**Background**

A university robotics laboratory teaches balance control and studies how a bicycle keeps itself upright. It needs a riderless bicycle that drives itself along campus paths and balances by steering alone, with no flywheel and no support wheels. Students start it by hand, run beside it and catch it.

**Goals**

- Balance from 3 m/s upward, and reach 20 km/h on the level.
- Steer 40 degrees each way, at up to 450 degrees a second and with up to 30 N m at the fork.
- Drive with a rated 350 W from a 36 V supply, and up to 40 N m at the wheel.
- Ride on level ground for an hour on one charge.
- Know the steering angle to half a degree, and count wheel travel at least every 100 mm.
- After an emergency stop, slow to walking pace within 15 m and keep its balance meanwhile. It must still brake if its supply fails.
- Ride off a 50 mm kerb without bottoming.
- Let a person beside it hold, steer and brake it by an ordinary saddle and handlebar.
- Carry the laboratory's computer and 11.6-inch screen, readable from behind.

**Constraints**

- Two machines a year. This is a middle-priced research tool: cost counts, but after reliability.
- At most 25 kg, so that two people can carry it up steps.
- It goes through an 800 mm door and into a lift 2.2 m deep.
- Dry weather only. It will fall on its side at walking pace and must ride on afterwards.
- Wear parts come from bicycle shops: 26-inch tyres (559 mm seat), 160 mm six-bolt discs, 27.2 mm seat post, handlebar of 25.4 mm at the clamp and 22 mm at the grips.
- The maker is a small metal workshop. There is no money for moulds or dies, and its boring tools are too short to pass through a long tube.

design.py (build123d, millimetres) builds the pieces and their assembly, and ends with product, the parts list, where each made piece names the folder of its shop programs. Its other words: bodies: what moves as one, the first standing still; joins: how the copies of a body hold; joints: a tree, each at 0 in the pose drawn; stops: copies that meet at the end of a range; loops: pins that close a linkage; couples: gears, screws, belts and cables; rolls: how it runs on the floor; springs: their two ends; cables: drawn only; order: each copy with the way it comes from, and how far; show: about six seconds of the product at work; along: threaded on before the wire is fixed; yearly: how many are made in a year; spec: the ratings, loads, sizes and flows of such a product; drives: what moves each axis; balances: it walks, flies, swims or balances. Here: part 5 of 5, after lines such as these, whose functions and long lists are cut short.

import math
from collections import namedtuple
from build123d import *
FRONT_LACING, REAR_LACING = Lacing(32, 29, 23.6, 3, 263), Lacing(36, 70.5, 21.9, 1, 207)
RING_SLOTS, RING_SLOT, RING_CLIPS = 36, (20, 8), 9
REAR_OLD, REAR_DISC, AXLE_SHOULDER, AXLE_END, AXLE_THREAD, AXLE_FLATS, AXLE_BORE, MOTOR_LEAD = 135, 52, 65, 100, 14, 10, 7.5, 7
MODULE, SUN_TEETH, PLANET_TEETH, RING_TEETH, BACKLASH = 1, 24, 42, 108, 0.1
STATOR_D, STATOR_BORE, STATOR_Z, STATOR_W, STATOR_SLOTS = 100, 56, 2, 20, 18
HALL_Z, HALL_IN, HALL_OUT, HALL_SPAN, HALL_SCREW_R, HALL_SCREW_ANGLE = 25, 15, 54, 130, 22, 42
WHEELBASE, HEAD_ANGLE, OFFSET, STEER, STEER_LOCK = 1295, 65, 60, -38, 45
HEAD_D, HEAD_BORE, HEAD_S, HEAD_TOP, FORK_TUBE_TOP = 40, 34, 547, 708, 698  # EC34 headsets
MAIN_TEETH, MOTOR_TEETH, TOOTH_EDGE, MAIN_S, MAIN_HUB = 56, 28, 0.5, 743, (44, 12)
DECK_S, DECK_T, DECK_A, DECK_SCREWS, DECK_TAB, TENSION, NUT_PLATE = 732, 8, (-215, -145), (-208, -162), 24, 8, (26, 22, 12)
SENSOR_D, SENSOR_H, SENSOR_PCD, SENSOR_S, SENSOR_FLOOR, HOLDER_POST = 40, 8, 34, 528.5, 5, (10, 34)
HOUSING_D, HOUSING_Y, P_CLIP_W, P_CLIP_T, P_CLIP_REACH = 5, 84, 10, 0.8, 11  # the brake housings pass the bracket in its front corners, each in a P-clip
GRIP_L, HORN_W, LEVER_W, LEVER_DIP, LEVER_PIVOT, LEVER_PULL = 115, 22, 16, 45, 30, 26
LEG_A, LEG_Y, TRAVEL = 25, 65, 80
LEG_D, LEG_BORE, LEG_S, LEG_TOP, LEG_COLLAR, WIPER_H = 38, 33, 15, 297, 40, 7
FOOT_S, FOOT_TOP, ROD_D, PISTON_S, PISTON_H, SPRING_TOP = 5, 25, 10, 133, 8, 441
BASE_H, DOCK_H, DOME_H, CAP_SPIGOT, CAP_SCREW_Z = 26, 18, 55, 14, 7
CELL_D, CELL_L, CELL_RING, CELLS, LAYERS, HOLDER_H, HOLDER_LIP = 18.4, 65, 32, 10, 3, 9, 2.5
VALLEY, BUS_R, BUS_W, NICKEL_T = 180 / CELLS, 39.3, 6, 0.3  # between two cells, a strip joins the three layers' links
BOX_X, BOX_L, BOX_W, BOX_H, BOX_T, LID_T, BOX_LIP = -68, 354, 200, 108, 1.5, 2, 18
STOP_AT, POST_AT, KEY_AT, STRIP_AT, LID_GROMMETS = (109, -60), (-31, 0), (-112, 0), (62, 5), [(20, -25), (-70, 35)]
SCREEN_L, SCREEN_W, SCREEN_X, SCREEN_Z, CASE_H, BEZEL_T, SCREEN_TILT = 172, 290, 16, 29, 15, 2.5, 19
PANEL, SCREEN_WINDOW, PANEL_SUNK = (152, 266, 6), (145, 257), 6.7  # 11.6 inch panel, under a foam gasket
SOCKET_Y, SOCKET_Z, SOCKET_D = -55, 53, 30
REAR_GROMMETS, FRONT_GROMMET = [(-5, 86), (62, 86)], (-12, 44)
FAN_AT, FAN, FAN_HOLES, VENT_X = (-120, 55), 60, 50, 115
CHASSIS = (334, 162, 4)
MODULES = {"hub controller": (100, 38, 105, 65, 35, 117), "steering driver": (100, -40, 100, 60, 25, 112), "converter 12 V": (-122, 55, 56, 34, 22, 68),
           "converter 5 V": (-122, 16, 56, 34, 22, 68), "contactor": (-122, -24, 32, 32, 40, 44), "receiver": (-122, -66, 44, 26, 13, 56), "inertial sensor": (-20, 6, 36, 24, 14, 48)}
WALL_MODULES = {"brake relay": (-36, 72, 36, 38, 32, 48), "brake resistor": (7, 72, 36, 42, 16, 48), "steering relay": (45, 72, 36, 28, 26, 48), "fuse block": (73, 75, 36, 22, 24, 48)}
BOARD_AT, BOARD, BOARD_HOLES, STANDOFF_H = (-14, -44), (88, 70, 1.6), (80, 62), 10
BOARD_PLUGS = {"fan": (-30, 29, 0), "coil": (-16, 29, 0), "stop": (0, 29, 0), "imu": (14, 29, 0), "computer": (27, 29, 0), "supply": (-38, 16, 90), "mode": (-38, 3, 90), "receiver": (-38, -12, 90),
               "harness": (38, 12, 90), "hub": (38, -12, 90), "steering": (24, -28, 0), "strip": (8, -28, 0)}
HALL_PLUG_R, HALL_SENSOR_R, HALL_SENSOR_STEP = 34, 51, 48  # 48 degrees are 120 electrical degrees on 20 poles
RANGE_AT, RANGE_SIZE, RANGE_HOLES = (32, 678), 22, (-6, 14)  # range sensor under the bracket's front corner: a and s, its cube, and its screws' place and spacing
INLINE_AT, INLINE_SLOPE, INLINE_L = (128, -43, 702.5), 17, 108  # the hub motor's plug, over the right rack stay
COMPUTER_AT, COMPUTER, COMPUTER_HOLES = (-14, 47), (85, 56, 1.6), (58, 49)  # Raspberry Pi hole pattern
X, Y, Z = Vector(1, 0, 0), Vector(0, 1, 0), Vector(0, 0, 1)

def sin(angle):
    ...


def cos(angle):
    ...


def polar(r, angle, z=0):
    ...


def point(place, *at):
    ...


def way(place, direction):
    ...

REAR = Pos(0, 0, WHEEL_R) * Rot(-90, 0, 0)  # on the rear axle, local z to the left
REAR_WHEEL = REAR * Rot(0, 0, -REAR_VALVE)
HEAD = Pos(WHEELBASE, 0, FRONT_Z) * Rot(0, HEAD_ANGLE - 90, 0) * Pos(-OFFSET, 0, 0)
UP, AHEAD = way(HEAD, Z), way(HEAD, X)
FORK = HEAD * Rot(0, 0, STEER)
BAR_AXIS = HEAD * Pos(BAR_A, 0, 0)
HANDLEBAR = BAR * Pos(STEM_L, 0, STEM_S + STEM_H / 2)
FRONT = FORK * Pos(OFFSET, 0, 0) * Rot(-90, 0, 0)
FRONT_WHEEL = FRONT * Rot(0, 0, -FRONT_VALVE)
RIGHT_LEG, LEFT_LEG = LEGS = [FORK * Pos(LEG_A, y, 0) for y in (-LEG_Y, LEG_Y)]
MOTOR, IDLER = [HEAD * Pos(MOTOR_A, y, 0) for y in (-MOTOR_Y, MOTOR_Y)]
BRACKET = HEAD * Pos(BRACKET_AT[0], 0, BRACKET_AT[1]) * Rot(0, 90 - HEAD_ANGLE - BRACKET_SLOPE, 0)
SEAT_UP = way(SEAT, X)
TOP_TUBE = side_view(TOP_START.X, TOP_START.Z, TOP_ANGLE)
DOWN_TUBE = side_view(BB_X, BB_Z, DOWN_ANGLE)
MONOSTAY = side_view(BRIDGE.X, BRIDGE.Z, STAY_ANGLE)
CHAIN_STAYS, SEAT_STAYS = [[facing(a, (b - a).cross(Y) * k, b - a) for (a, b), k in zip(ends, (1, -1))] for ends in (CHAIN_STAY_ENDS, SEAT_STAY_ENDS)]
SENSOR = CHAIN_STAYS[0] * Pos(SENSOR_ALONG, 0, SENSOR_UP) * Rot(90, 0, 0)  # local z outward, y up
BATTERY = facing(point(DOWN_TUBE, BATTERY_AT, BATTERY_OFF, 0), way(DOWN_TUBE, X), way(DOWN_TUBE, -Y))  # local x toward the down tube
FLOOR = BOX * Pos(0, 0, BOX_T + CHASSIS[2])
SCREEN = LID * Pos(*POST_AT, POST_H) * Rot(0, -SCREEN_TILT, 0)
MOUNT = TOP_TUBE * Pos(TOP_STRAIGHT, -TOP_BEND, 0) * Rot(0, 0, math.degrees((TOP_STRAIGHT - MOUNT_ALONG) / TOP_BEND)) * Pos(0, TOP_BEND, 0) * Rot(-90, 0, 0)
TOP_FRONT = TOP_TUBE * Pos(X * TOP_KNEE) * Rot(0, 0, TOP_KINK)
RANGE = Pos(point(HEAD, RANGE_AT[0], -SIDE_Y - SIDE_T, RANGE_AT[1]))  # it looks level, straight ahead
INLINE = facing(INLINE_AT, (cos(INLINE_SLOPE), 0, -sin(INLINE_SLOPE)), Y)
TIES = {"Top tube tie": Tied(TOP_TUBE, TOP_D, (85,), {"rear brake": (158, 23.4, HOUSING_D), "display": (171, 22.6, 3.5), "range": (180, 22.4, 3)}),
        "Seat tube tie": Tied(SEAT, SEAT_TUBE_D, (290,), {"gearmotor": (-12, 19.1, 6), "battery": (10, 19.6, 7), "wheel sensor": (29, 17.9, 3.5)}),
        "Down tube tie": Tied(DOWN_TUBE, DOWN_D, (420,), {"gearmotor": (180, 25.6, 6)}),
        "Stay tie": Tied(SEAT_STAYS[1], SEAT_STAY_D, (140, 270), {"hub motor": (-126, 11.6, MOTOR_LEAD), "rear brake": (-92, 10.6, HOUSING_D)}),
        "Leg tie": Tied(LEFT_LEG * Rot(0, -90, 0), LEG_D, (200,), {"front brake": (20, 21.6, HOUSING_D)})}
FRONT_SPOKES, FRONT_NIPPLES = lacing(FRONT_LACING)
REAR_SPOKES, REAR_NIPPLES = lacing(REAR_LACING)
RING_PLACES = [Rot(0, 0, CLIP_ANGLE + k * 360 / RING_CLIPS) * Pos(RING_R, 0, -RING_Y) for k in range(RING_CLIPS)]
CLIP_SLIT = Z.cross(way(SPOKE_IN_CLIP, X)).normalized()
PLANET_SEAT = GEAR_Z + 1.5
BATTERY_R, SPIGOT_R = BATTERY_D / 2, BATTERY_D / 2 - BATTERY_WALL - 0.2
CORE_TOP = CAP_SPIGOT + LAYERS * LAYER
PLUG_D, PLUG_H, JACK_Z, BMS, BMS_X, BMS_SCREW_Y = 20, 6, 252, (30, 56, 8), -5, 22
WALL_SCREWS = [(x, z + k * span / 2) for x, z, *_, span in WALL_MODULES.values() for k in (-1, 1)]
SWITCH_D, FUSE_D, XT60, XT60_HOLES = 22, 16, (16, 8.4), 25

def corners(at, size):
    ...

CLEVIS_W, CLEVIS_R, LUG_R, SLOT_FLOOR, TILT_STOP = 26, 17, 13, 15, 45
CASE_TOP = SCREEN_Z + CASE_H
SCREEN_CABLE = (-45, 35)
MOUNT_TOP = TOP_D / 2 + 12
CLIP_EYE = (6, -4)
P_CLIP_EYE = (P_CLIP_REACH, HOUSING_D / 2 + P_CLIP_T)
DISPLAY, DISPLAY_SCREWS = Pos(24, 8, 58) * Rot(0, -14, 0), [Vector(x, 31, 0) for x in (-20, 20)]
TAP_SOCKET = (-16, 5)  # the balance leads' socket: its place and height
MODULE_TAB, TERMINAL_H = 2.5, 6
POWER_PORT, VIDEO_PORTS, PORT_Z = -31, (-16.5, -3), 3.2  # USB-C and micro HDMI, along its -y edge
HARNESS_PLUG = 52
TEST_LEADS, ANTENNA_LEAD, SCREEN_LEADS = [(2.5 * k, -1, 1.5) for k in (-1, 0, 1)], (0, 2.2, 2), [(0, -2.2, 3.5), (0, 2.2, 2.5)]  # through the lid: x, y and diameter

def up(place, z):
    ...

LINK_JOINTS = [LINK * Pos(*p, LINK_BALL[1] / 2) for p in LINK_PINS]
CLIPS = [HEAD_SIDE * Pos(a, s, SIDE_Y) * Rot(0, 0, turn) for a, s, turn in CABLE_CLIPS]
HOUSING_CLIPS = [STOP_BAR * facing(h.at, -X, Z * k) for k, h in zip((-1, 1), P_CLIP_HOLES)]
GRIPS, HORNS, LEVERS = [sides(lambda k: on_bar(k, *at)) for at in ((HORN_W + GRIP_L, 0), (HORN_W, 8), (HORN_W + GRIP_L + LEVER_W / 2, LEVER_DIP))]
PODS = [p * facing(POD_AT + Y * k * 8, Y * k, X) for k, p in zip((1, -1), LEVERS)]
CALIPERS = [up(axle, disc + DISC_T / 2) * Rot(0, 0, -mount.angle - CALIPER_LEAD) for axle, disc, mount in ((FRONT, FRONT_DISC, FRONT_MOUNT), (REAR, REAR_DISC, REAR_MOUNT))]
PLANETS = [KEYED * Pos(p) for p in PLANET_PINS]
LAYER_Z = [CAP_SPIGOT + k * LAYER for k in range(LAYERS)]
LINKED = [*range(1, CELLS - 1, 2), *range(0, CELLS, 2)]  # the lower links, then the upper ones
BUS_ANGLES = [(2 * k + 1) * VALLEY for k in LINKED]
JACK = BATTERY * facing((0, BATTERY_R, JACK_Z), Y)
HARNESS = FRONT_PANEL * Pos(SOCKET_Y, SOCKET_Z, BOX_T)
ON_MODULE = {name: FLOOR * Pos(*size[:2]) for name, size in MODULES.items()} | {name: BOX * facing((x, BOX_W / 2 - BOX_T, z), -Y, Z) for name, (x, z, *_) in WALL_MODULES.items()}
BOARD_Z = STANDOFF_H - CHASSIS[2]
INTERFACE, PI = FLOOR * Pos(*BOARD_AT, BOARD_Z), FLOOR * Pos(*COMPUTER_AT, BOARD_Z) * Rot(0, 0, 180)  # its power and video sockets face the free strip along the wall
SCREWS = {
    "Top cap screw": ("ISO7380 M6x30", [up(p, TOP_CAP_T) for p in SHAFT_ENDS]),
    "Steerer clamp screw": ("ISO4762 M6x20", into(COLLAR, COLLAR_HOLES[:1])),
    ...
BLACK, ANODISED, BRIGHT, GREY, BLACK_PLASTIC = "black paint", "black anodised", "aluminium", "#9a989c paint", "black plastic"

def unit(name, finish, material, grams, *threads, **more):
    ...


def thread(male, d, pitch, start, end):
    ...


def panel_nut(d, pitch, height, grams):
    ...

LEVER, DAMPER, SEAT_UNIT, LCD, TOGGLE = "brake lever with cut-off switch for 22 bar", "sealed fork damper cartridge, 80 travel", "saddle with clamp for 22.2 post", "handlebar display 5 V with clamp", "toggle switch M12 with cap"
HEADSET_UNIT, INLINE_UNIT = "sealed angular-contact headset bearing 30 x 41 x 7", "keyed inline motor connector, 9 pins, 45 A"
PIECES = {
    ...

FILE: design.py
    "Steering relay": unit("off-delay relay 5 s, 48 V 20 A, coil 12 V", BLACK_PLASTIC, "PA6", 30), "Fuse block": unit("two-way fuse block 58 V with 5 A and 15 A fuses", BLACK_PLASTIC, "PA6", 18),
    "Inertial sensor": unit("inertial sensor IMU 5 V, 6 axes", "orange plastic", "aluminium", 25),
    "Fan": unit("fan 60 x 15, 12 V 1 W", BLACK_PLASTIC, "PBT-GF30", 35, *[thread(False, 4, 0.7, (*p, 0), (*p, 15)) for p in corners((0, 0), (FAN_HOLES, FAN_HOLES))]),
    "Main switch": unit("key isolator switch 48 V 50 A", "red plastic", "PA6", 45, thread(True, SWITCH_D, 1.5, 0, -12)),
    "Stop button": unit("emergency stop button 22 mm, normally closed, 3 A", "red plastic", "PA6", 45, thread(True, SWITCH_D, 1.5, 0, -12)),
    "Fuse holder": unit("panel fuse holder with 30 A fuse", "red plastic", "PA6", 20, thread(True, FUSE_D, 1, 0, -12)),
    "Switch nut": panel_nut(SWITCH_D, 1.5, 4, 6), "Fuse nut": panel_nut(FUSE_D, 1, 4, 4), "Harness nut": panel_nut(SOCKET_D, 1.5, 5, 14),
    "Power socket": unit("XT60E panel socket 60 A", "yellow plastic", "PA6", 8), "Power plug": unit("XT60 plug 60 A", "#f0dfa8 plastic", "PA6", 6),
    "Harness socket": unit("circular panel socket 30 mm, 8 power and 24 signal pins", "steel", "zinc", 55, thread(True, SOCKET_D, 1.5, 0, -12), thread(True, 28, 1, 3, 13)),
    "Harness plug": unit("keyed circular plug 30 mm, 8 power and 24 signal pins", "steel", "zinc", 60, thread(False, 28, 1, 4, 13)),
    **{name: unit(f"sealing grommet 14 for {count} leads", "black rubber", "rubber", 2) for name, count in (("Grommet", 4), ("Twin grommet", 2))},
    **{name: unit(f"strain relief grommet 14 for {d} cable", "black rubber", "rubber", 2) for name, d in (("Rear lead grip", 3.5), ("Front lead grip", MOTOR_LEAD))},
    "Mode switch": unit(TOGGLE, "blackened steel", "steel", 15, thread(True, 12, 1, 0, -12)), "Mode switch cap": unit(TOGGLE, "#f0dfa8 plastic", "ABS", 3),
    "Terminal strip": unit("terminal strip 6 way 10 A", "#6a3038 plastic", "PA6", 14),
    "Range sensor": unit("ultrasonic range sensor 5 V", BLACK_PLASTIC, "ABS", 16),
    "Inline plug": unit(INLINE_UNIT, "steel", "zinc", 30), "Inline socket": unit(INLINE_UNIT, BLACK_PLASTIC, "PA6", 14),
    **{name: unit("cable tie 4 x 200", BLACK_PLASTIC, "PA6", 1, flexible=True) for name in (*TIES, "Plug tie")},
    "Screen panel": unit("11.6 inch display panel with driver, 12 V 6 W", "#f2f2f6 plastic", "glass", 330),
}


def n(name, first=1, last=None):
    """Names of copies: n("Cell", 1, 10); all of a kind of screw if no number is given."""
    last = last or (len(SCREWS[name][1]) if name in SCREWS and first == 1 else first)
    return [f"{name}-{k}" for k in range(first, last + 1)]


def one(*names):
    return [name if name[-1].isdigit() else f"{name}-1" for name in names]


def two(*names):
    return [copy for name in names for copy in n(name, 1, 2)]


def joined(how, first, *others):
    return [[*one(first, other), how] for other in others]


def pairs(how, first, second, count):
    return [[a, b, how] for a, b in zip(n(first, 1, count), n(second, 1, count))]


NF, NR = FRONT_LACING.count, REAR_LACING.count
BODIES = {
    "frame": [],
    "fork": [*one("Steerer", "Stop collar", "Steerer clamp screw", "Link inner ring-2", "Link screw-2", "Steerer sleeve", "Star nut-2", "Top cap-2", "Top cap screw-2", "Dust cover-2", "Crown", "Spring cap", "Rod guide", "Damper", "Fork spring"),
             *two("Steerer key", "Stanchion"), *n("Headset inner ring", 3, 4)],
    "link": ["Steering link-1", *two("Link outer ring")],
    "lowers": [*one("Arch", "Right fork dropout", "Left fork dropout", "Caliper tab", "Spring rod", "Spring seat", "Spring seat screw", "Top bumper", "Bottom bumper", "Damper rod", "Front axle", "Through bolt", "Through bolt nut", "Caliper", "Leg tie"),
               *two("Lower leg", "Leg foot", "Lower bush", "Leg bush", "Wiper", "Foot screw", "Hub inner ring", "Hub end cap", "Caliper screw")],
    "front wheel": [*one("Front hub", "Front rim", "Rim tape", "Inner tube", "Tyre", "Brake disc"), *two("Hub outer ring"), *n("Front spoke", 1, NF), *n("Nipple", 1, NF), *n("Disc screw", 1, 6)],
    "handlebar": [*one("Handlebar shaft", "Shaft key", "Magnet plug", "Sensor magnet", "Pulley spacer", "Main pulley", "Link spacer", "Link inner ring", "Link screw", "Stem spacer", "Star nut", "Top cap", "Top cap screw",
                       "Dust cover", "Stem", "Handlebar", "Face plate", "Display", "Display glass", "Display strap"),
                  *two("Headset inner ring", "Main set screw", "Stem pinch screw", "Display screw", "Lever body", "Shifter pod", "Pod screw", "Grip", "Bar end", "Bar plug"), *n("Face plate screw")],
    "right lever": ["Lever blade-1"], "left lever": ["Lever blade-2"],
    "motor shaft": one("Gearmotor shaft", "Pulley key", "Motor pulley", "Pulley flange", "Motor set screw", "Pulley cap", "Pulley screw"),
    "idler": [*one("Idler pulley", "Pulley flange-2", "Idler cap"), *two("Idler outer ring")],
    "rear wheel": [*one("Motor shell", "Motor cover", "Ring gear", "Shell outer ring", "Cover outer ring", "Shell seal", "Cover seal", "Rear rim", "Rim tape-2", "Inner tube-2", "Tyre-2", "Brake disc-2", "Speed ring"),
                   *n("Cover screw"), *n("Rear spoke", 1, NR), *n("Nipple", NF + 1, NF + NR), *n("Disc screw", 7, 12), *n("Ring clip", 1, RING_CLIPS), *n("Ring screw")],
    "rotor": [*one("Rotor bell", "Rotor hub", "Magnet ring", "Sun gear"), *two("Rotor outer ring"), *n("Bell screw")],
    **{f"planet {k}": [f"Planet gear-{k}", f"Planet outer ring-{k}"] for k in (1, 2, 3)},
    "screen": [*one("Screen case", "Screen panel", "Screen gasket", "Screen bezel"), *n("Bezel screw")],
}

JOINS = [
    # Frame with saddles and fork tube, lowers, rack and box are TIG welded.
    *joined("weld", "Bracket shell", "Seat tube", "Down tube", *two("Chain stay")), *joined("weld", "Seat tube", "Top tube", "Down tube", "Monostay"), *joined("weld", "Head tube", "Top tube", "Down tube"),
    *joined("weld", "Bridge", "Monostay", *two("Seat stay")), *joined("weld", "Right dropout", "Chain stay-1", "Seat stay-1"), *joined("weld", "Left dropout", "Chain stay-2", "Seat stay-2"),
    *joined("weld", "Sensor tab", "Chain stay"), *joined("weld", "Down tube", *two("Bottle boss")),
    *[j for saddle in ("Lower saddle", "Clamp saddle") for j in joined("weld", saddle, "Head tube", "Fork tube")],
    *joined("weld", "Lower leg-1", "Leg foot-1", "Arch", "Right fork dropout"), *joined("weld", "Lower leg-2", "Leg foot-2", "Arch", "Left fork dropout", "Caliper tab"),
    *[j for rail in two("Rack rail") for j in joined("weld", rail, *n("Rack bar", 1, 3))], *joined("weld", "Rack bar-3", *two("Rack stay")), *pairs("weld", "Rack leg", "Leg sleeve", 2),
    *[j for name in ("Rear strut", "Middle strut", "Front strut", "Leg sleeve", "Rack gusset") for j in pairs("weld", name, "Rack rail", 2)],
    *[j for name in ("Middle strut", "Front strut", "Leg sleeve") for j in pairs("weld", name, "Side rail", 2)], *pairs("weld", "Rack gusset", "Rear strut", 2),
    *[j for name in ("Rear strut", "Middle strut", "Front strut", "Rack leg") for j in pairs("weld", name, "Rack foot", 2)],
    *joined("weld", "Box body", "Front panel", "Rear panel"),
    *joined("clamp", "Seat tube", "Seat clamp", "Seat post"), *joined("clamp", "Seat post", "Saddle clamp"),
    *joined("clamp", "Top tube", "Antenna mount", "Mount strap"), *joined("glue", "Antenna", "Antenna mount"),
    *joined("press", "Head tube", *two("Headset cup")), *joined("press", "Fork tube", *n("Headset cup", 3, 4)), *pairs("press", "Headset cup", "Headset outer ring", 4),

    *joined("press", "Star nut-1", "Handlebar shaft"), *joined("press", "Star nut-2", "Steerer"), *joined("clamp", "Stem", "Handlebar shaft"), *joined("clamp", "Stop collar", "Steerer"),
    *joined("clamp", "Handlebar", "Stem", "Face plate", "Display", "Display strap", *two("Lever body", "Bar end")), *joined("press", "Handlebar", *two("Grip", "Bar plug")),
    *joined("press", "Idler pulley", "Pulley flange-2", "Idler cap", *two("Idler outer ring")), *joined("snap", "Idler shaft", "Circlip-2"), *joined("press", "Motor pulley", "Pulley flange"),
    *joined("press", "Steering link", *two("Link outer ring")), *joined("glue", "Magnet plug", "Handlebar shaft", "Sensor magnet"),
    *joined("press", "Lower saddle", "Dowel-1", "Dowel-3"), *joined("press", "Clamp saddle", "Dowel-2", "Dowel-4"),
    *joined("press", "Crown", "Steerer", *two("Stanchion")), *[j for name in ("Lower bush", "Leg bush", "Wiper") for j in pairs("press", "Lower leg", name, 2)], *joined("press", "Spring rod", "Top bumper", "Bottom bumper"),
    *joined("press", "Front hub", *two("Hub outer ring")),
    *joined("press", "Front rim", "Tyre", "Rim tape"), *joined("press", "Rear rim", "Tyre-2", "Rim tape-2"),
    *[[f"Ring clip-{k + 1}", f"Rear spoke-{2 + k * NR // RING_CLIPS}", "clamp"] for k in range(RING_CLIPS)],
    *joined("press", "Stator hub", "Motor axle", "Stator"), *joined("glue", "Magnet ring", "Rotor bell"), *joined("press", "Rotor hub", "Sun gear", *two("Rotor outer ring")),
    *joined("snap", "Motor axle", "Circlip"), *joined("press", "Planet carrier", *n("Planet pin", 1, 3)), *pairs("press", "Planet gear", "Planet outer ring", 3), *pairs("snap", "Planet pin", "Planet clip", 3),
    *joined("press", "Motor shell", "Ring gear", "Shell outer ring", "Shell seal"), *joined("press", "Motor cover", "Cover outer ring", "Cover seal"), *joined("press", "Axle boot", "Axle nut-2"),
    *joined("glue", "Dock plug", "Battery dock"), *joined("glue", "Battery socket", "Battery base"), *joined("glue", f"Cell holder-{2 * LAYERS}", *two("Stack pad")),
    # The links are spot welded to the cells, and the bus strips to the links, so that the three layers lie in parallel at every cell.
    *[[f"Nickel link-{layer * len(LINKED) + i + 1}", f"Cell-{layer * CELLS + k + j}", "weld"] for layer in range(LAYERS) for i, k in enumerate(LINKED) for j in (1, 2)],
    *[[f"Nickel link-{layer * len(LINKED) + i + 1}", f"Bus strip-{i + 1}", "weld"] for layer in range(LAYERS) for i in range(len(LINKED))],
    *joined("press", "Box body", *n("Clinch nut", 1, 6)), *joined("press", "Chassis", *n("Board standoff", 1, 4), *n("Computer standoff", 1, 4)), *joined("press", "Power plug", "Power socket"),
    *[j for name in ("Top tube", "Seat tube", "Down tube") for j in joined("tie", f"{name} tie", name)], *joined("tie", "Seat stay-2", *two("Stay tie")), *joined("tie", "Leg tie", "Lower leg-2"),
    *[j for k in range(4) for j in (*joined("crimp", f"Rivet nut-{k + 1}", f"Rack rail-{k % 2 + 1}"), *joined("press", f"Rail plug-{k + 1}", f"Rack rail-{k % 2 + 1}"))],
    *joined("tie", "Plug tie", "Inline plug", "Rack stay-1"),
]

LEFT, RIGHT, DOWN = Y, -Y, -UP
HUB_LEFT, FORK_AHEAD, ALONG, OFF_RAIL = way(FRONT, Z), way(FORK, X), way(BATTERY, Z), way(BATTERY, -X)


def put(names, direction=None, travel=0, **more):
    names = one(names) if isinstance(names, str) else one(*names)
    return {"put": names, **({"from": direction, "travel": travel} if direction is not None else {}), **more}


def group(name, *steps):
    return {"group": name, "steps": list(steps)}


def mount(name, direction=None, travel=0, **more):
    return {**put([], direction, travel, **more), "put": [f"@{name}"]}


def drive_in(name, first=1, last=None, beyond=2):
    """Steps that put screws in along their axes; those that come from one side share a step."""
    standard, places = SCREWS[name]
    steps = {}
    for k in range(first, (last or len(places)) + 1):
        out = way(places[k - 1], Z)
        steps.setdefault(tuple(round(v, 3) for v in out), put([], out, float(standard.split("x")[1]) + beyond))["put"].append(f"{name}-{k}")
    return list(steps.values())


def rings(name, k=1):
    return [f"{name} inner ring-{k}", f"{name} outer ring-{k}"]


def lace(wheel, place, spokes, nipples, name, first):
    return [*[put(f"{name}-{k + 1}", in_place="threaded") for k in range(wheel.count)], *[put(f"Nipple-{first + k}", way(place * p, Z), 22) for k, p in enumerate(nipples)]]


def shoe(k):
    return [put(f"{name}-{k}", in_place="opened") for name in ("Rim tape", "Inner tube", "Tyre")]


def cell_layer(k):
    links, cells = k * len(LINKED), n("Cell", k * CELLS + 1, (k + 1) * CELLS)
    return group(f"layer {k}", put(f"Cell holder-{2 * k + 1}"), put(cells, ALONG, 12), put(f"Cell holder-{2 * k + 2}", ALONG, 12),
                 put(n("Nickel link", links + 1, links + 4), -ALONG, 5), put(n("Nickel link", links + 5, links + 9), ALONG, 5))


# Frame and lowers are solution treated and aged after their last weld, then bored and painted, before anything is pressed in.
# The idler is closed on the bench, with a ring anvil under its pulley. It is lowered inside the belt, slid out into the belt's bend, drawn tight and locked.
ORDER = [
    put("Bracket shell"), put("Seat tube", SEAT_UP, 40), put("Down tube", way(DOWN_TUBE, X), 60), put("Top tube", way(TOP_TUBE, X), 30), put("Head tube", AHEAD, 40),
    put(two("Bottle boss"), OFF_RAIL, 10), put("Monostay", way(MONOSTAY, -X), 30), put("Bridge", way(MONOSTAY, -X), 30),
    *[put(f"{name}-{k + 1}", way(places[k], -X), 30) for name, places in (("Chain stay", CHAIN_STAYS), ("Seat stay", SEAT_STAYS)) for k in (0, 1)],
    put(["Right dropout", "Left dropout"], Vector(-cos(20), 0, -sin(20)), 60), put("Sensor tab", way(SENSOR, Y), 10),
    put(["Lower saddle", "Clamp saddle"], AHEAD, 30), put("Fork tube", AHEAD, 30), put(["Headset cup-1", "Headset cup-3"], DOWN, 20), put(["Headset cup-2", "Headset cup-4"], UP, 20),
    put(two("Dowel"), RIGHT, 12), put(n("Dowel", 3, 4), LEFT, 12), *[put(rings("Headset", k + 1), (DOWN, UP)[k % 2], 12) for k in range(4)],
    group("handlebar shaft", put("Handlebar shaft"), put("Star nut-1", UP, 30), put("Magnet plug", DOWN, 12), put("Sensor magnet", DOWN, 6)), mount("handlebar shaft", DOWN, 350),
    put("Dust cover-1", UP, 160), put("Pulley spacer", UP, 155), put("Shaft key", FORK_AHEAD, 6),
    group("angle sensor", put("Sensor holder"), put("Angle sensor", DOWN, 10), *drive_in("Angle sensor screw")), mount("angle sensor", DOWN, 25), *drive_in("Holder screw"),
    group("lowers", put(two("Lower leg")), put("Arch", FORK_AHEAD, 20), put(two("Leg foot"), DOWN, 15), put(["Right fork dropout", "Left fork dropout"], FORK_AHEAD, 20), put("Caliper tab", -FORK_AHEAD, 20),
          put(two("Lower bush"), UP, 185), put(two("Leg bush"), UP, 35), put(two("Wiper"), UP, 12)),
    group("spring rod", put("Spring rod"), put("Spring seat", UP, 10), *drive_in("Spring seat screw"), put("Top bumper", DOWN, 115), put("Rod guide", DOWN, 110), put("Bottom bumper", DOWN, 15)),
    group("steerer", put("Steerer"), put("Steerer key-2", FORK_AHEAD, 6), put("Star nut-2", UP, 30)),
    group("fork", put("Crown"), mount("steerer", UP, 50), put(two("Stanchion"), DOWN, 50), mount("spring rod", DOWN, 40), put("Fork spring", UP, 320), put("Spring cap", UP, 20),
          put(["Damper", "Damper rod"], UP, 430), mount("lowers", DOWN, 290), *drive_in("Foot screw")), mount("fork", DOWN, 260),
    put("Dust cover-2", UP, 80), put("Steerer key-1", FORK_AHEAD, 6), put("Stop collar", UP, 75), put("Steerer sleeve", UP, 55), put("Top cap-2", UP, 10), *drive_in("Top cap screw", 2), *drive_in("Steerer clamp screw"),
    group("link", put("Steering link"), put(rings("Link", 1), UP, 10), put(rings("Link", 2), UP, 10)),
    group("main pulley", put("Main pulley"), put("Link spacer", DOWN, 8), mount("link", DOWN, 10), *drive_in("Link screw", 1, 1)), mount("main pulley", UP, 150), *drive_in("Link screw", 2),
    group("side plate", put("Side plate"), put(n("Cable clip", 1, len(CLIPS)), LEFT, 8), *drive_in("Clip screw")), mount("side plate", RIGHT, 20), put("Left side plate", LEFT, 20), *drive_in("Side plate screw"),
    put("Skid bar-1", RIGHT, 10), put("Skid bar-2", LEFT, 10), *drive_in("Skid screw"),
    group("motor pulley", put("Motor pulley"), put("Pulley flange-1", DOWN, 8)),
    group("idler", put("Idler pulley"), put("Pulley flange-2", DOWN, 5), put(rings("Idler", 1), DOWN, 14), put("Idler sleeve", UP, 24), put(rings("Idler", 2), UP, 14),
          put("Idler shaft", DOWN, 32), put("Circlip-2", UP, 8), put("Idler cap", UP, 10)),
    group("deck", put("Deck"), put(["Gearmotor", "Gearmotor shaft"], DOWN, 50), *drive_in("Gearmotor screw"), put("Pulley key", AHEAD, 6), mount("motor pulley", UP, 35), *drive_in("Motor set screw", beyond=8)),
    mount("deck", UP, 180),
    group("bracket", put("Right bracket bar"), put(["Rear cross bar", "Front cross bar", "Range tab"], LEFT, 10), *drive_in("Rear bar screw", 1, 2), *drive_in("Front bar screw", 1, 2), *drive_in("Range tab screw"),
          put(two("Buffer"), way(BRACKET, -X), 15), *drive_in("Stop screw"), put(two("Housing clip"), way(BRACKET, -X), 10), *drive_in("Housing clip screw")),
    mount("bracket", UP, 180), *drive_in("Deck screw", 1, 2), *drive_in("Bracket screw", 1, 1),
    put("Left bracket bar", LEFT, 10), *drive_in("Deck screw", 3), *drive_in("Bracket screw", 2), *drive_in("Rear bar screw", 3), *drive_in("Front bar screw", 3),
    put("Main belt", UP, 130), put("Pulley cap", UP, 10), *drive_in("Pulley screw"),
    mount("idler", path=[RIGHT * 14 + AHEAD * 10, UP * 60]), put("Nut plate", DOWN, 10), *drive_in("Idler screw"), *drive_in("Draw screw"),
    put("Stem spacer", UP, 100), put("Stem", UP, 45), put("Top cap-1", UP, 10), *drive_in("Top cap screw", 1, 1), *drive_in("Main set screw", beyond=4),
    *drive_in("Stem pinch screw"), put("Handlebar", FORK_AHEAD, 30), put("Face plate", FORK_AHEAD, 20), *drive_in("Face plate screw"),
    put(["Display", "Display glass"], UP, 20), put("Display strap", DOWN, 20), *drive_in("Display screw", beyond=12),
    *[put([f"{name}-{k + 1}" for name in names], way(GRIPS[k], Z), travel) for k in (0, 1) for names, travel in ((("Lever body", "Lever blade"), 200), (("Grip",), 145), (("Bar end",), 30), (("Bar plug",), 18))],
    *[put(f"Shifter pod-{k + 1}", way(p, Z), 10) for k, p in enumerate(PODS)], *drive_in("Pod screw"),
    group("front wheel", put("Front hub"), put(rings("Hub", 1), -HUB_LEFT, 12), put("Front axle", HUB_LEFT, 90), put(rings("Hub", 2), HUB_LEFT, 20), put("Front rim", HUB_LEFT, 60),
          *lace(FRONT_LACING, FRONT_WHEEL, FRONT_SPOKES, FRONT_NIPPLES, "Front spoke", 1), *shoe(1), put("Brake disc-1", HUB_LEFT, 15), *drive_in("Disc screw", 1, 6),
          put("Hub end cap-1", -HUB_LEFT, 12), put("Hub end cap-2", HUB_LEFT, 12)),
    mount("front wheel", DOWN, 400), put("Through bolt", -HUB_LEFT, 135), put("Through bolt nut", HUB_LEFT, 15), put("Caliper-1", way(CALIPERS[0], X), 45), *drive_in("Caliper screw", 1, 2),
    group("rotor", put("Rotor hub"), put("Sun gear", RIGHT, 10), put(rings("Rotor", 1), LEFT, 18), put(rings("Rotor", 2), LEFT, 12), put("Rotor bell", RIGHT, 20), *drive_in("Bell screw"), put("Magnet ring", LEFT, 25)),
    *[group(f"planet {k}", put(f"Planet gear-{k}"), put(rings("Planet", k), LEFT, 12)) for k in (1, 2, 3)],
    group("carrier", put("Planet carrier"), put(n("Planet pin", 1, 3), LEFT, 10), *[mount(f"planet {k}", LEFT, 15) for k in (1, 2, 3)], put(n("Planet clip", 1, 3), X, 10)),
    group("stator", put("Stator hub"), put("Stator key-2", -X, 6), put(["Stator", *n("Coil", 1, STATOR_SLOTS)], RIGHT, 30), put("Hall board", LEFT, 10), *drive_in("Hall board screw")),
    group("core", put("Motor axle"), put("Stator key-1", -X, 6), mount("stator", RIGHT, 130), mount("rotor", RIGHT, 125), put("Rotor spacer", RIGHT, 105),
          put("Carrier key-1", -X, 6), put("Carrier key-2", X, 6), mount("carrier", RIGHT, 90), put("Circlip-1", RIGHT, 65)),
    group("cover", put("Motor cover"), put(rings("Cover"), RIGHT, 25), put("Cover seal", LEFT, 10)),
    group("rear wheel", put("Motor shell"), put(rings("Shell"), LEFT, 80), put("Shell seal", RIGHT, 10), put("Ring gear", LEFT, 60), mount("core", LEFT, 130), mount("cover", LEFT, 70), *drive_in("Cover screw"),
          put("Rear rim", LEFT, 110), *lace(REAR_LACING, REAR_WHEEL, REAR_SPOKES, REAR_NIPPLES, "Rear spoke", NF + 1), *shoe(2), put("Brake disc-2", LEFT, 45), *drive_in("Disc screw", 7, 12),
          *[put(f"Ring clip-{k + 1}", way(REAR_WHEEL * p, -CLIP_SLIT), 10) for k, p in enumerate(RING_PLACES)], put("Speed ring", RIGHT, 100), *drive_in("Ring screw"),
          put("Axle washer-1", RIGHT, 40), put("Axle washer-2", LEFT, 40)),
    mount("rear wheel", path=[Z * -25, Vector(-300, 0, -300)]), *[put(f"{name}-{k + 1}", (RIGHT, LEFT)[k], 28) for name in ("Torque arm", "Axle nut") for k in (0, 1)], *drive_in("Torque arm screw"),
    put("Axle boot", LEFT, 22), put("Rear caliper", way(CALIPERS[1], X), 45), *drive_in("Caliper screw", 3, 4),
    put("Sensor nut-1", Z, 30), put("Wheel sensor", way(SENSOR, Z), 45), put("Sensor nut-2", way(SENSOR, Z), 20),
    put("Seat clamp", SEAT_UP, 20), put("Clamp lever", RIGHT, 25), put("Seat post", SEAT_UP, 110), put(["Saddle", "Saddle clamp"], SEAT_UP, 35),
    put("Antenna mount", way(MOUNT, Z), 25), put("Mount strap", way(MOUNT, -Z), 25), *drive_in("Mount screw", beyond=20), put("Antenna", way(MOUNT, Z), 5),
    put("Battery rail", OFF_RAIL, 10), *drive_in("Rail screw"),
    group("dock", put("Battery dock"), put("Dock plug", -ALONG, 25)), mount("dock", path=[OFF_RAIL * 17, RIGHT * 100]), *drive_in("Dock screw", 1, 2),
    *[cell_layer(k) for k in range(LAYERS)],
    group("pack", mount("layer 0"), *[mount(f"layer {k}", ALONG, 10) for k in range(1, LAYERS)], *[put(f"Bus strip-{k + 1}", way(BATTERY, polar(1, angle)), 6) for k, angle in enumerate(BUS_ANGLES)],
          put(["Protection board", *two("Stack pad")], ALONG, 10), *drive_in("Protection board screw")),
    group("dome", put("Battery dome"), put("Charge jack", way(JACK, Z), 16), put("Jack nut", path=[way(JACK, -Z) * 20, ALONG * -50])),
    group("battery", put("Battery base"), put("Battery socket", ALONG, 55), mount("pack", ALONG, 10), put("Battery shell", ALONG, 245), *drive_in("Battery screw", 1, 3), mount("dome", ALONG, 30), *drive_in("Battery screw", 4, 6)),
    mount("battery", path=[ALONG * 10, OFF_RAIL * 16, RIGHT * 120]), *drive_in("Dock screw", 3),
    group("rack", put(n("Rack bar", 1, 3)), put("Rack rail-1", RIGHT, 10), put("Rack rail-2", LEFT, 10), put(two("Leg sleeve"), -Z, 10), put(two("Side rail"), X, 70), put(two("Rack leg"), -Z, 30), put(two("Rack foot"), -Z, 10),
          *[put([f"{name} strut-{k + 1}" for name in ("Rear", "Middle", "Front")], (RIGHT, LEFT)[k], 20) for k in (0, 1)], put("Rack gusset-1", RIGHT, 10), put("Rack gusset-2", LEFT, 10), put(two("Rack stay"), X, 10),
          put(n("Rivet nut", 1, 4), Z, 14), put(two("Rail plug"), -X, 14), put(n("Rail plug", 3, 4), X, 14)),
    mount("rack", path=[Z * 100, X * -250]), *drive_in("Rack screw"), *drive_in("Rack stay screw"), put("Tray", Z, 10),
    group("chassis", put("Chassis"), put([*n("Board standoff", 1, 4), *n("Computer standoff", 1, 4)], -Z, 12), put(["Interface board", "Computer"], Z, 10), *drive_in("Board screw"), *drive_in("Computer screw"),
          put(["Hub controller", "Steering driver", "Converter 12 V", "Converter 5 V", "Contactor", "Receiver", "Inertial sensor"], Z, 10), *drive_in("Module screw")),
    group("box", put("Box body"), put(n("Clinch nut", 1, 6), -Z, 5), put("Rear panel", -X, 10), put("Front panel", X, 10), put("Fan", path=[RIGHT * 20, Z * 90]), *drive_in("Fan screw"), mount("chassis", Z, 115),
          put(["Brake relay", "Brake resistor", "Steering relay", "Fuse block"], path=[RIGHT * 20, Z * 80]), *drive_in("Wall screw"), put(n("Wall nut", 1, len(WALL_SCREWS)), path=[RIGHT * 45, Z * 80]),
          put(["Main switch", "Fuse holder", "Power socket"], -X, 35), put(["Switch nut-1", "Fuse nut"], X, 29), *drive_in("Socket screw"), put(two("Socket nut"), X, 8), put("Power plug", -X, 12), put(two("Rear lead grip"), -X, 10),
          put(["Harness socket", "Front lead grip"], X, 20), put("Harness nut", -X, 15)),
    mount("box", Z, 10), *drive_in("Box bolt"), put("Harness plug", X, 12),
    group("screen", put("Screen case"), put("Screen panel", way(SCREEN, Z), 10), put("Screen gasket", way(SCREEN, Z), 5), put("Screen bezel", way(SCREEN, Z), 5), *drive_in("Bezel screw")),
    group("lid", put("Lid"), put(["Stop button", "Screen post", "Terminal strip", "Grommet", "Twin grommet"], Z, 45), put(["Mode switch", "Mode switch cap"], Z, 30), put(["Switch nut-2", "Mode switch nut"], -Z, 45),
          put("Post plate", -Z, 10), *drive_in("Post screw"), *drive_in("Strip screw"), put(two("Strip nut"), -Z, 8)),
    mount("lid", Z, 50), *drive_in("Lid screw"), mount("screen", Z, 40), put("Tilt washer-1", RIGHT, 5), *drive_in("Tilt screw"), put("Tilt washer-2", LEFT, 18), put("Tilt nut", LEFT, 18),
    put("Range sensor", way(RANGE, -Z), 10), *drive_in("Range sensor screw"), put(["Inline plug", "Inline socket"], path=[Z * 3, RIGHT * 80]),
    put(["Plug tie", *[copy for name, tie in TIES.items() for copy in n(name, 1, len(tie.along))]], in_place="tied"),
]


def hinge(name, on, place, axis=Z, **more):
    return {"name": name, "type": "hinge", "on": on, "moves": name, "at": place.position, "axis": way(place, axis), **more}


LOCK = [-STEER_LOCK - STEER, STEER_LOCK - STEER]
JOINTS = [
    {**hinge("fork", "frame", up(HEAD, HEAD_S), range=LOCK), "name": "steering"},
    hinge("handlebar", "frame", up(BAR_AXIS, HEAD_S), range=LOCK), hinge("link", "fork", LINK_JOINTS[1], range=[-end for end in LOCK[::-1]]),
    hinge("motor shaft", "frame", up(MOTOR, DECK_S)), hinge("idler", "frame", up(IDLER, MAIN_S)),
    {"name": "suspension", "type": "slide", "on": "fork", "moves": "lowers", "at": point(FORK, LEG_A, 0, LEG_TOP), "axis": UP, "range": [0, TRAVEL]},
    hinge("front wheel", "lowers", FRONT), hinge("rear wheel", "frame", REAR), hinge("rotor", "frame", REAR), *[hinge(f"planet {k + 1}", "frame", up(p, PLANET_SEAT)) for k, p in enumerate(PLANETS)],
    *[hinge(name, "handlebar", p * Pos(LEVER_PIVOT, 0, 0), -Y, range=[0, LEVER_PULL], holds_by="hand") for name, p in zip(("right lever", "left lever"), LEVERS)],
    hinge("screen", "frame", SCREEN, Y, range=[SCREEN_TILT - TILT_STOP, SCREEN_TILT + TILT_STOP], holds_by=["Screen post-1", "Screen case-1"]),
]

# ---------------------------------------------------------------- cables
SHEATH, RED, WHITE, DARK_RED = "black rubber", "red plastic", "white plastic", "#6a3038 plastic"


def cable(d, finish, *route, bend=8):
    """A cable along corners, rounded to so many diameters where there is room; a body's name holds for the corners after it."""
    body, bodies, p = "frame", [], []
    for item in route:
        if isinstance(item, str):
            body = item
        else:
            bodies.append(body)
            p.append(Vector(item))
    runs = [(b - a).normalized() for a, b in zip(p, p[1:])]
    need = [0, *(max(math.tan(math.radians(u.get_angle(v) / 2)), 1e-3) for u, v in zip(runs, runs[1:])), 0]
    room = [(b - a).length / (i + j) for a, b, i, j in zip(p, p[1:], need, need[1:])]
    through = [[bodies[0], p[0], runs[0]]]
    for k in range(1, len(p) - 1):
        u, v, radius = runs[k - 1], runs[k], min(bend * d, room[k - 1], room[k])
        middle = [(p[k] + (v - u).normalized() * radius * (math.hypot(1, need[k]) - 1), (u + v).normalized())] if need[k] > 0.4 else []
        for spot, direction in [(p[k] - u * radius * need[k], u), *middle, (p[k] + v * radius * need[k], v)]:
            if min((spot - through[-1][1]).length, (spot - p[-1]).length) > d / 2:
                through.append([bodies[k], spot, direction])
    return {"d": d, "finish": finish, "through": through + [[bodies[-1], p[-1], runs[-1]]]}


def points(place, *corners_):
    return [point(place, *corner) for corner in corners_]


def tied(tie, name, *along, place=None):
    """Corners of a cable where it lies under its tie."""
    angle, r, _ = TIES[tie].cables[name]
    return [point(place or TIES[tie].place, x, r * cos(angle), r * sin(angle)) for x in along]


def loom(y, out):
    """From the harness plug down behind the seat post; out is the cable's place across the bend."""
    return [*points(HARNESS, (y, out, HARNESS_PLUG), (y, out, HARNESS_PLUG + 22)), (238 + 0.6 * out, y - 28, 815 + out), (274 + out, y - 4, 752), (278 + out, y, 695)]


def brake_loop(k):
    """From the right (0) or the left (1) lever down through its clip, with slack for the whole lock."""
    return ["handlebar", *points(LEVERS[k], *BARREL), point(HEAD, *BRAKE_BIGHTS[k]), "frame", *points(HOUSING_CLIPS[k], *[((-1, 1)[k] * x, *P_CLIP_EYE) for x in (45, 8, -8, -45)])]


def terminal(name, x, y=0):
    return Vector(MODULES[name][0] + x, MODULES[name][1] + y, MODULES[name][4] + TERMINAL_H)


def plug(name):
    return Vector(BOARD_AT[0] + BOARD_PLUGS[name][0], BOARD_AT[1] + BOARD_PLUGS[name][1], BOARD_Z + BOARD[2])


def on_computer(x, y, z):
    return point(FLOOR.inverse() * PI, x, y, z)


def off_wall(name, up_, out, across=0):
    """From a terminal on a wall module, straight out into the box."""
    top = WALL_MODULES[name][4] + TERMINAL_H
    return points(FLOOR.inverse() * ON_MODULE[name], (up_, across, top), (up_, across, top + out))


def in_box(d, finish, *corners_):
    return cable(d, finish, *points(FLOOR, *corners_), bend=4)


def raised(p, z):
    return Vector(p.X, p.Y, z)


def wire(d, finish, start, height, *rest):
    """In the control box: straight up from a terminal, on at that height, and down to another terminal or along the corners given."""
    rest = [raised(rest[0], height), rest[0]] if len(rest) == 1 else rest
    return in_box(d, finish, start, raised(start, height), *rest)


def to_harness(y, z, x=140):
    return (x, SOCKET_Y + y, z), (BOX_L / 2 - 16, SOCKET_Y + y, z)


def layer_lead(layer, side, finish):
    """From an end cell along its channel, up the core, and over the protection board's edge."""
    z, across, top = LAYER_Z[layer] + HOLDER_LIP - 1.1, side * (1.2 + 2.3 * layer), CORE_TOP + BMS[2]
    return cable(2, finish, *points(BATTERY * Rot(0, 0, -VALLEY), polar(CELL_RING, side * VALLEY, z), (14.5, across, z), (14.5, across, top + 8), (1, across, top + 8), (1, across, top)), bend=3.2)


def phase_lead(k, end, finish):
    """From the axle's slot over the Hall board and down onto the coil heads, where it is laced fast, clear of the turning cover."""
    y, r, laid = 2.4 * k, 41 + 3 * k, STATOR_Z + STATOR_W + 2.5 + PHASE_D / 2
    over_board, on_coils = [polar(r, angle, PHASE_Z - 1.5) for angle in (-22, -44, -66)], [polar(r, angle, laid) for angle in range(-80, end - 1, -20)]
    return cable(PHASE_D, finish, *points(REAR, (0, y, LEAD_END), (0, y, PHASE_Z), (HALL_SCREW_R + 2 * k, y, PHASE_Z), *over_board, *on_coils), bend=3.1)


def balance_lead(angle):
    """From the top of a bus strip to its pin in the protection board's socket."""
    z, riser, pin = CORE_TOP - 1.2, angle + math.copysign(4.5, 180 - angle), Vector(TAP_SOCKET[0], (162 - angle) / 18, CORE_TOP + BMS[2] + TAP_SOCKET[1])
    return cable(1, WHITE, *points(BATTERY, polar(BUS_R, angle, z), polar(33.3, riser, z), polar(33.3, riser, pin.Z + 9), raised(pin, pin.Z + 9), pin), bend=3.2)


FLOOR_Z, PANEL_X = BOX_T + CHASSIS[2], -BOX_L / 2
LID_Z, HALL_LEAD_Z, PHASE_Z, LEAD_END = BOX_H + LID_T - FLOOR_Z, 27.7, 30.1, 47
PHASE_D, PHASE_ENDS = 2.6, (-80, -140, -200)  # three teeth are 120 electrical degrees, so each lead meets another phase
BARREL = ((46, 0, -44), (46, 0, -90))
BRAKE_BIGHTS = ((30, -96, 830), (20, 6, 810))
CALIPER_ENTRY = (103, 22, 5)
STRIP_TOP = LID_Z + 13

# Rails
#   36 V, 30 A fuse: battery (10S3P with its protection board) > dock > harness plug > fuse > main switch > XT60 link, in 2.5 mm2 thin-wall wire; 27 A at most, 9 A for each cell.
#     Wheel: link > contactor > hub controller (15 A peak, 35 A in the phases) > brake relay > inline plug (45 A) > windings, in 2.5 mm2 PTFE wire.
#     Steering: link > 15 A fuse > steering relay > steering driver (10 A peak).
#     Logic: link > 5 A fuse > 12 V converter (3 A) and 5 V converter (5 A), in 0.5 mm2.
#   12 V: interface board, and from it the fan and the coils of contactor and both relays; the stop button lies in series with the coils. The screen hangs on the 12 V converter.
#   5 V: the computer from its converter; receiver, inertial sensor, angle sensor, wheel sensor, range sensor and display from the interface board's own regulator.
# Drives and sensors
#   Hub motor and its Hall board: hub controller, by one lead through the inline plug and the hollow axle.
#   Steering gearmotor and its encoder: steering driver, by one lead from the harness plug under the down tube.
#   Angle sensor, wheel sensor, range sensor, display and the levers' cut-off switches: interface board, through the harness plug. Antenna: receiver.
# Stopping
#   The stop button, a reset or a loss of supply drops contactor and brake relay. The relay takes the windings off the controller and puts them on the resistor, so the motor brakes with no
#   supply: from 25 km/h to walking pace in about 11 m. While the battery lives, the steering relay drops 5 s later, so that the bicycle stays upright meanwhile; then both drives are dead.
#   If the battery itself fails, the steering is dead at once and the bicycle falls; the reserve battery against this is not in the model yet.
#   In normal running the controller brakes into the battery, or drops the relay if that is full. Both disc brakes are worked by hand, through cable housings.
CABLES = [
    # On the frame
    cable(7, SHEATH, *loom(-4, -3.5), (283, -19, 655), (330, -17, 600), *tied("Seat tube tie", "battery", 300, 235), (378, -30, 440), (400, -42, 392), (438, -24, 394),
          *points(BATTERY, (0, 0, -BASE_H - 46), (0, 0, -BASE_H - 24.5))),
    cable(6, SHEATH, *loom(4, -3.5), (283, 19, 655), (330, 17, 600), *tied("Seat tube tie", "gearmotor", 300, 90), (428, 0, 310), (436, 0, 262), (486, 0, 262),
          *points(DOWN_TUBE, (70, -42, 0), (200, -44, 0)), *tied("Down tube tie", "gearmotor", 300, 432), *points(DOWN_TUBE, (470, -22, 24), (505, -8, 34)), *points(MOTOR, (-42, 0, DECK_S - 146), (-20, 0, DECK_S - 146))),
    cable(3.5, SHEATH, *loom(-7, 3), (288, -26, 655), (335, -24, 600), *tied("Seat tube tie", "wheel sensor", 300, 240), (385, -12, 440), *tied("Seat tube tie", "wheel sensor", 90), (405, -30, 318),
          *points(SENSOR, (70, -8, 10), (30, 0, 32), (0, 0, 32), (0, 0, 16))),
    cable(3.5, SHEATH, *loom(-2.5, 3), (290, -15, 682), (348, -24, 644), *tied("Top tube tie", "display", 55, 200), *tied("Top tube tie", "display", 40, 290, place=TOP_FRONT),
          *points(HEAD, (-100, 24, 672), (-45, 36, 676), (8, 78, 684), (10, 78, 745)), "handlebar", *points(HANDLEBAR, (22, 70, -50)), *points(HANDLEBAR * DISPLAY, (8, 62, -7), (8, 31, -7))),
    cable(3, SHEATH, *loom(1.5, 3), (290, 17, 672), (345, 24, 640), *tied("Top tube tie", "range", 55, 200), *tied("Top tube tie", "range", 40, 290, place=TOP_FRONT),
          *points(HEAD, (-100, -24, 666), (-44, -40, 666), (-24, -84, 688)), *points(RANGE, *[(x, -RANGE_SIZE / 2, 0) for x in (-50, -RANGE_SIZE / 2)])),
    cable(2, SHEATH, *loom(5, 3)[:-1], (300, 19, 732), *points(MOUNT, (-10, 30, 18)), *points(TOP_TUBE, (250, 18, -24)), *points(HEAD, (-335, 50, 707), (-236, 93, 733), (-232, 68, 716), (-200, 8, 712), (-140, -20, 710), (-126, -80, 700)),
          *[p for clip in CLIPS for p in points(clip, (-15, *CLIP_EYE), (15, *CLIP_EYE))], *points(HEAD, (-37, -88, 566), (-37, -78, 536)), *points(BAR_AXIS, *[(0, y, SENSOR_S - SENSOR_H / 2) for y in (-52, -SENSOR_D / 2)]), bend=4),
    *[cable(2.5, SHEATH, "handlebar", *points(p, (34, 0, -22), (34, 0, -62)), *points(HANDLEBAR * DISPLAY, (24, k * 62, -7), (24, k * 31, -7))) for k, p in zip((-1, 1), LEVERS)],
    cable(HOUSING_D, SHEATH, *brake_loop(0), *points(HEAD, (-45, -37, 677), (-100, -25, 674)),
          *tied("Top tube tie", "rear brake", 290, 40, place=TOP_FRONT), *tied("Top tube tie", "rear brake", 200, 60), (345, -30, 648), (305, -36, 660), (270, -22, 646), (262, 34, 636),
          *tied("Stay tie", "rear brake", 290, 105), *points(CALIPERS[1], Vector(CALIPER_ENTRY) + Y * 32, CALIPER_ENTRY)),
    cable(HOUSING_D, SHEATH, *brake_loop(1), "lowers", *points(LEFT_LEG, (-84, 55, 475)),
          *tied("Leg tie", "front brake", 255, 175), *points(LEFT_LEG, (-34, 10, 120)), *points(CALIPERS[0], Vector(CALIPER_ENTRY) + Y * 32, CALIPER_ENTRY)),
    # Hub motor: controller to brake relay, relay to resistor and to the inline plug, plug into the axle, and on to Hall board and phases
    wire(MOTOR_LEAD, SHEATH, terminal("hub controller", 30), 75.5, *off_wall("brake relay", 9, 24)[::-1]),
    in_box(5, SHEATH, *off_wall("brake relay", 0, 16, -2), *off_wall("brake resistor", 0, 32)[::-1]),
    in_box(MOTOR_LEAD, SHEATH, *off_wall("brake relay", -9, 42), (90, FRONT_GROMMET[0], 58), *[(x, FRONT_GROMMET[0], FRONT_GROMMET[1] - FLOOR_Z) for x in (150, 211)], (213, 0, -51), (166, 6, -51),
           *points(FLOOR.inverse() * INLINE, (0, 0, -28), (0, 0, 0))),
    cable(MOTOR_LEAD, SHEATH, *points(INLINE, (0, 0, INLINE_L), (0, 0, INLINE_L + 30)), (284, -26, 646), (264, 12, 630), (238, 42, 608), *tied("Stay tie", "hub motor", 280, 125), (74, 104, 410),
          *points(REAR, (20, -26, AXLE_END + 44), (0, 0, AXLE_END + 28), (0, 0, LEAD_END)), bend=3.1),
    cable(2, SHEATH, *points(REAR, (-2.4, 0, LEAD_END), (-2.4, 0, HALL_LEAD_Z), (HALL_PLUG_R - 3, 0, HALL_LEAD_Z)), bend=3.1),
    *[phase_lead(k, end, colour) for k, end, colour in zip((-1, 0, 1), PHASE_ENDS, ("yellow plastic", "green plastic", "blue plastic"))],
    # In the battery: minus and plus of each layer, a balance lead from each bus strip, the socket's leads and the charge lead
    *[layer_lead(layer, side, finish) for layer in range(LAYERS) for side, finish in ((1, SHEATH), (-1, RED))],
    *[balance_lead(angle) for angle in BUS_ANGLES],
    *[cable(3.5, finish, *points(BATTERY, (0, y - 6, -BASE_H + 6), (0, y - 6, -10), (12.3, y, 8), *[(x, y, CORE_TOP + BMS[2] + z) for x, z in ((12.3, 12), (-10, 12), (-10, 0))]), bend=3.1) for y, finish in ((4.4, RED), (8.2, SHEATH))],
    cable(2.5, SHEATH, *points(BATTERY, (-6, 14, CORE_TOP + BMS[2]), (-4, 14, JACK_Z), (0, BATTERY_R - 13, JACK_Z)), bend=4),
    # In the control box: power
    wire(3.5, RED, Vector(PANEL_X + 25, -15, 30), 56, (-100, -6, 56), (20, -14, 54), *to_harness(0, 54, 85)),
    wire(3.5, RED, Vector(PANEL_X + 17, -15, 30), 64, (PANEL_X + 17, -30, 64), (PANEL_X + 17, -45, 65)),
    *[cable(3.5, RED, *points(FLOOR, (PANEL_X + x, -55, 75), (PANEL_X + x, -55, top), (PANEL_X + x + 12, y - 22, top), (PANEL_X + x + 10, y, z - FLOOR_Z), (PANEL_X - 22, y, z - FLOOR_Z), *outside,
                              (PANEL_X - 48, pin, 47), (PANEL_X - 30, pin, 47)), bend=4)
      for x, top, (y, z), pin, outside in ((18, 88, REAR_GROMMETS[0], 41, ((PANEL_X - 40, -24, 52), (PANEL_X - 42, -8, 14), (PANEL_X - 52, 30, 20))),
                                           (26, 96, REAR_GROMMETS[1], 49, ((PANEL_X - 44, 84, 80), (PANEL_X - 52, 76, 50))))],
    wire(3.5, RED, terminal("contactor", -8), 66, (-132, 20, 66), (-140, 41, 47), (PANEL_X + 12, 41, 47)),
    in_box(3.5, RED, *off_wall("fuse block", 0, 40), (-70, 24, 66), (-120, 42, 52), (-145, 49, 47), (PANEL_X + 12, 49, 47)),
    wire(2.5, RED, terminal("converter 12 V", -18), 84, (-90, 48, 84), *off_wall("fuse block", 12, 20)[::-1]),
    wire(3, SHEATH, terminal("converter 12 V", -10), 42, terminal("converter 5 V", -10)),
    wire(3.5, RED, terminal("contactor", 8), 72, terminal("hub controller", -42)),
    in_box(3.5, RED, *off_wall("fuse block", -10, 12), *off_wall("steering relay", -10, 12)[::-1]),
    wire(3.5, RED, terminal("steering driver", -34), 66.5, *off_wall("steering relay", 0, 60)[::-1]),
    wire(3.5, SHEATH, terminal("hub controller", -26), 58, terminal("steering driver", -26)),
    wire(2.5, SHEATH, terminal("hub controller", -18), 78, terminal("converter 12 V", -2)),
    wire(3.5, SHEATH, terminal("hub controller", 10), 62, (128, -20, 62), *to_harness(7, 48, 132)),
    wire(6, SHEATH, terminal("steering driver", -6), 55, (122, -46, 47), *to_harness(1, 43, 144)),
    wire(2.5, SHEATH, terminal("converter 12 V", 8), 50, plug("supply")),
    wire(3, SHEATH, terminal("converter 5 V", 16), 42, (-70, 60, 42), (-48, 90, 32), *[on_computer(POWER_PORT, y, z) for y, z in ((-43, 26), (-43, PORT_Z), (-COMPUTER[1] / 2, PORT_Z))]),

    # In the control box: signals
    wire(4, SHEATH, plug("harness"), 44, *to_harness(-8, 44, 75)),
    wire(3, WHITE, plug("hub"), 66, terminal("hub controller", -6)),
    wire(3, WHITE, plug("steering"), 46, terminal("steering driver", -18)),
    wire(3, WHITE, plug("imu"), 32, terminal("inertial sensor", 8)),
    wire(3, WHITE, plug("computer"), 36, on_computer(10, 24.5, 10)),
    wire(3, WHITE, plug("receiver"), 32, terminal("receiver", 12)),
    wire(2.5, SHEATH, plug("coil"), 62, terminal("contactor", 0, -3)),
    wire(2, SHEATH, terminal("contactor", 0, 3), 82, *off_wall("brake relay", 13, 14, 4)[::-1]),
    in_box(2, SHEATH, *off_wall("brake relay", 13, 8, -4), *off_wall("steering relay", 12, 14)[::-1]),
    wire(2, SHEATH, plug("fan"), 27, (-70, 30, 27), (-76, 90, 27), (FAN_AT[0] + FAN / 2, 90, 27)),
    wire(2.5, RED, plug("stop"), 84, (70, -30, 84), (75, STOP_AT[1], 72), (STOP_AT[0] - SWITCH_D / 2 + 1, STOP_AT[1], 72)),
    wire(2, WHITE, plug("mode"), 88, (-80, KEY_AT[1], 88), (KEY_AT[0] + 5, KEY_AT[1], 88)),
    # Over the lid: test leads to the terminal strip, the antenna lead, and the screen's supply and video
    *[wire(1.5, finish, plug("strip") + X * 2.5 * k, 40 + 3 * k, *[(LID_GROMMETS[0][0] + 2.5 * k, LID_GROMMETS[0][1] - 1, z) for z in (70, top - 14)], (32 + 8 * k, -14, top), (STRIP_AT[0] + 12 * k, STRIP_AT[1], top),
           (STRIP_AT[0] + 12 * k, STRIP_AT[1], STRIP_TOP)) for k, top, finish in ((-1, LID_Z + 62, WHITE), (0, LID_Z + 44, RED), (1, LID_Z + 32, DARK_RED))],
    wire(2, SHEATH, terminal("receiver", -10), 52, (-40, -66, 52), *[(LID_GROMMETS[0][0], LID_GROMMETS[0][1] + 2.2, z) for z in (80, LID_Z + 20)], (95, -22, LID_Z + 48), (150, -20, LID_Z + 76), (184, -18, LID_Z + 56),
         (168, -16, LID_Z + 26), (215, -12, LID_Z + 8), *points(FLOOR.inverse(), (212, -36, 824), (262, -14, 806), (312, -21, 738)), *points(FLOOR.inverse() * MOUNT, (-44, 0, MOUNT_TOP + 1), (-28, 0, MOUNT_TOP + 1))),
    *[cable(d, finish, *points(FLOOR, *start, *[(LID_GROMMETS[1][0], LID_GROMMETS[1][1] + y, z) for z in (76, LID_Z + 26)], (-125, 37 + y, LID_Z + 30), (-185, 37 + y, LID_Z + 72)),
            "screen", *points(SCREEN, *[(x, SCREEN_CABLE[1] + y, z) for x, z in ((-85, 8), (SCREEN_CABLE[0], 8), (SCREEN_CABLE[0], CASE_TOP - PANEL_SUNK))]), bend=6)
      for (_, y, d), finish, start in zip(SCREEN_LEADS, (SHEATH, "grey plastic"), (
          [*[on_computer(VIDEO_PORTS[0], y, z) for y, z in ((-COMPUTER[1] / 2, PORT_Z), (-40, PORT_Z), (-40, 31))], (-60, 36, 37)], [terminal("converter 12 V", 18), raised(terminal("converter 12 V", 18), 70)]))],
]

product = {
    "name": "Self-riding bicycle",
    "yearly": 2,
    "pieces": PIECES,
    "bodies": BODIES,
    "joins": JOINS,
    "joints": JOINTS,
    "stops": [{"joint": "suspension", "at": 0, "between": ["Top bumper-1", "Rod guide-1"]}, {"joint": "suspension", "at": TRAVEL, "between": ["Bottom bumper-1", "Rod guide-1"]},
              *[{"joint": name, "at": angle, "between": [f"Lever blade-{k + 1}", f"{stop}-{k + 1}"]} for k, name in enumerate(("right lever", "left lever")) for angle, stop in ((0, "Lever body"), (LEVER_PULL, "Grip"))]],
    "loops": [{"between": ["link", "handlebar"], "at": LINK_JOINTS[0].position, "axis": UP}],
    "couples": [
        *[{"follows": name, "drive": "handlebar", "between": [pulley, "Main pulley-1"], "belt": "Main belt-1"} for name, pulley in (("motor shaft", "Motor pulley-1"), ("idler", "Idler pulley-1"))],
        *[{"follows": f"planet {k}", "drive": "rear wheel", "ratio": RING_TEETH / PLANET_TEETH, "between": [f"Planet gear-{k}", "Ring gear-1"]} for k in (1, 2, 3)],
        {"follows": "rotor", "drive": "planet 1", "ratio": -PLANET_TEETH / SUN_TEETH, "between": ["Sun gear-1", "Planet gear-1"]},
    ],
    "springs": [{"copy": "Fork spring-1", "from": ["lowers", point(RIGHT_LEG, 0, 0, PISTON_S + PISTON_H)], "to": ["fork", point(RIGHT_LEG, 0, 0, SPRING_TOP)]}],
    # Steering: 0.48 N m x 20 x 2 at 3000 rpm, less losses. Wheel: 3.7 N m x 4.5 at 900 rpm, less losses.
    "drives": [{"joint": "steering", "by": ["Gearmotor-1", "Gearmotor shaft-1"], "rated": 15, "peak": 30, "speed": 450},
               {"joint": "rear wheel", "by": ["Stator-1", "Magnet ring-1"], "rated": 15, "peak": 40, "speed": 1200}],
    "balances": True,
    "rolls": {"along": [1, 0, 0], "wheels": [["rear wheel", "Tyre-2"]], "driven_by": "rear wheel"},
    "cables": CABLES,
    "order": ORDER,
    "show": [{"move": {"steering": angle - STEER, "rear wheel": turned_by, "front wheel": turned_by, "suspension": dip}, "seconds": 1.2, "steady": True}
             for angle, turned_by, dip in ((0, 60, 6), (14, 240, 20), (-12, 420, 6), (8, 600, 14), (0, 780, 6))],
    "spec": {"grams": 25000, "volts": 36, "watts": 350, "run_hours": 1, "loads": [{"joint": "steering", "newton_metres": 30}, {"joint": "rear wheel", "newton_metres": 40}]},
}
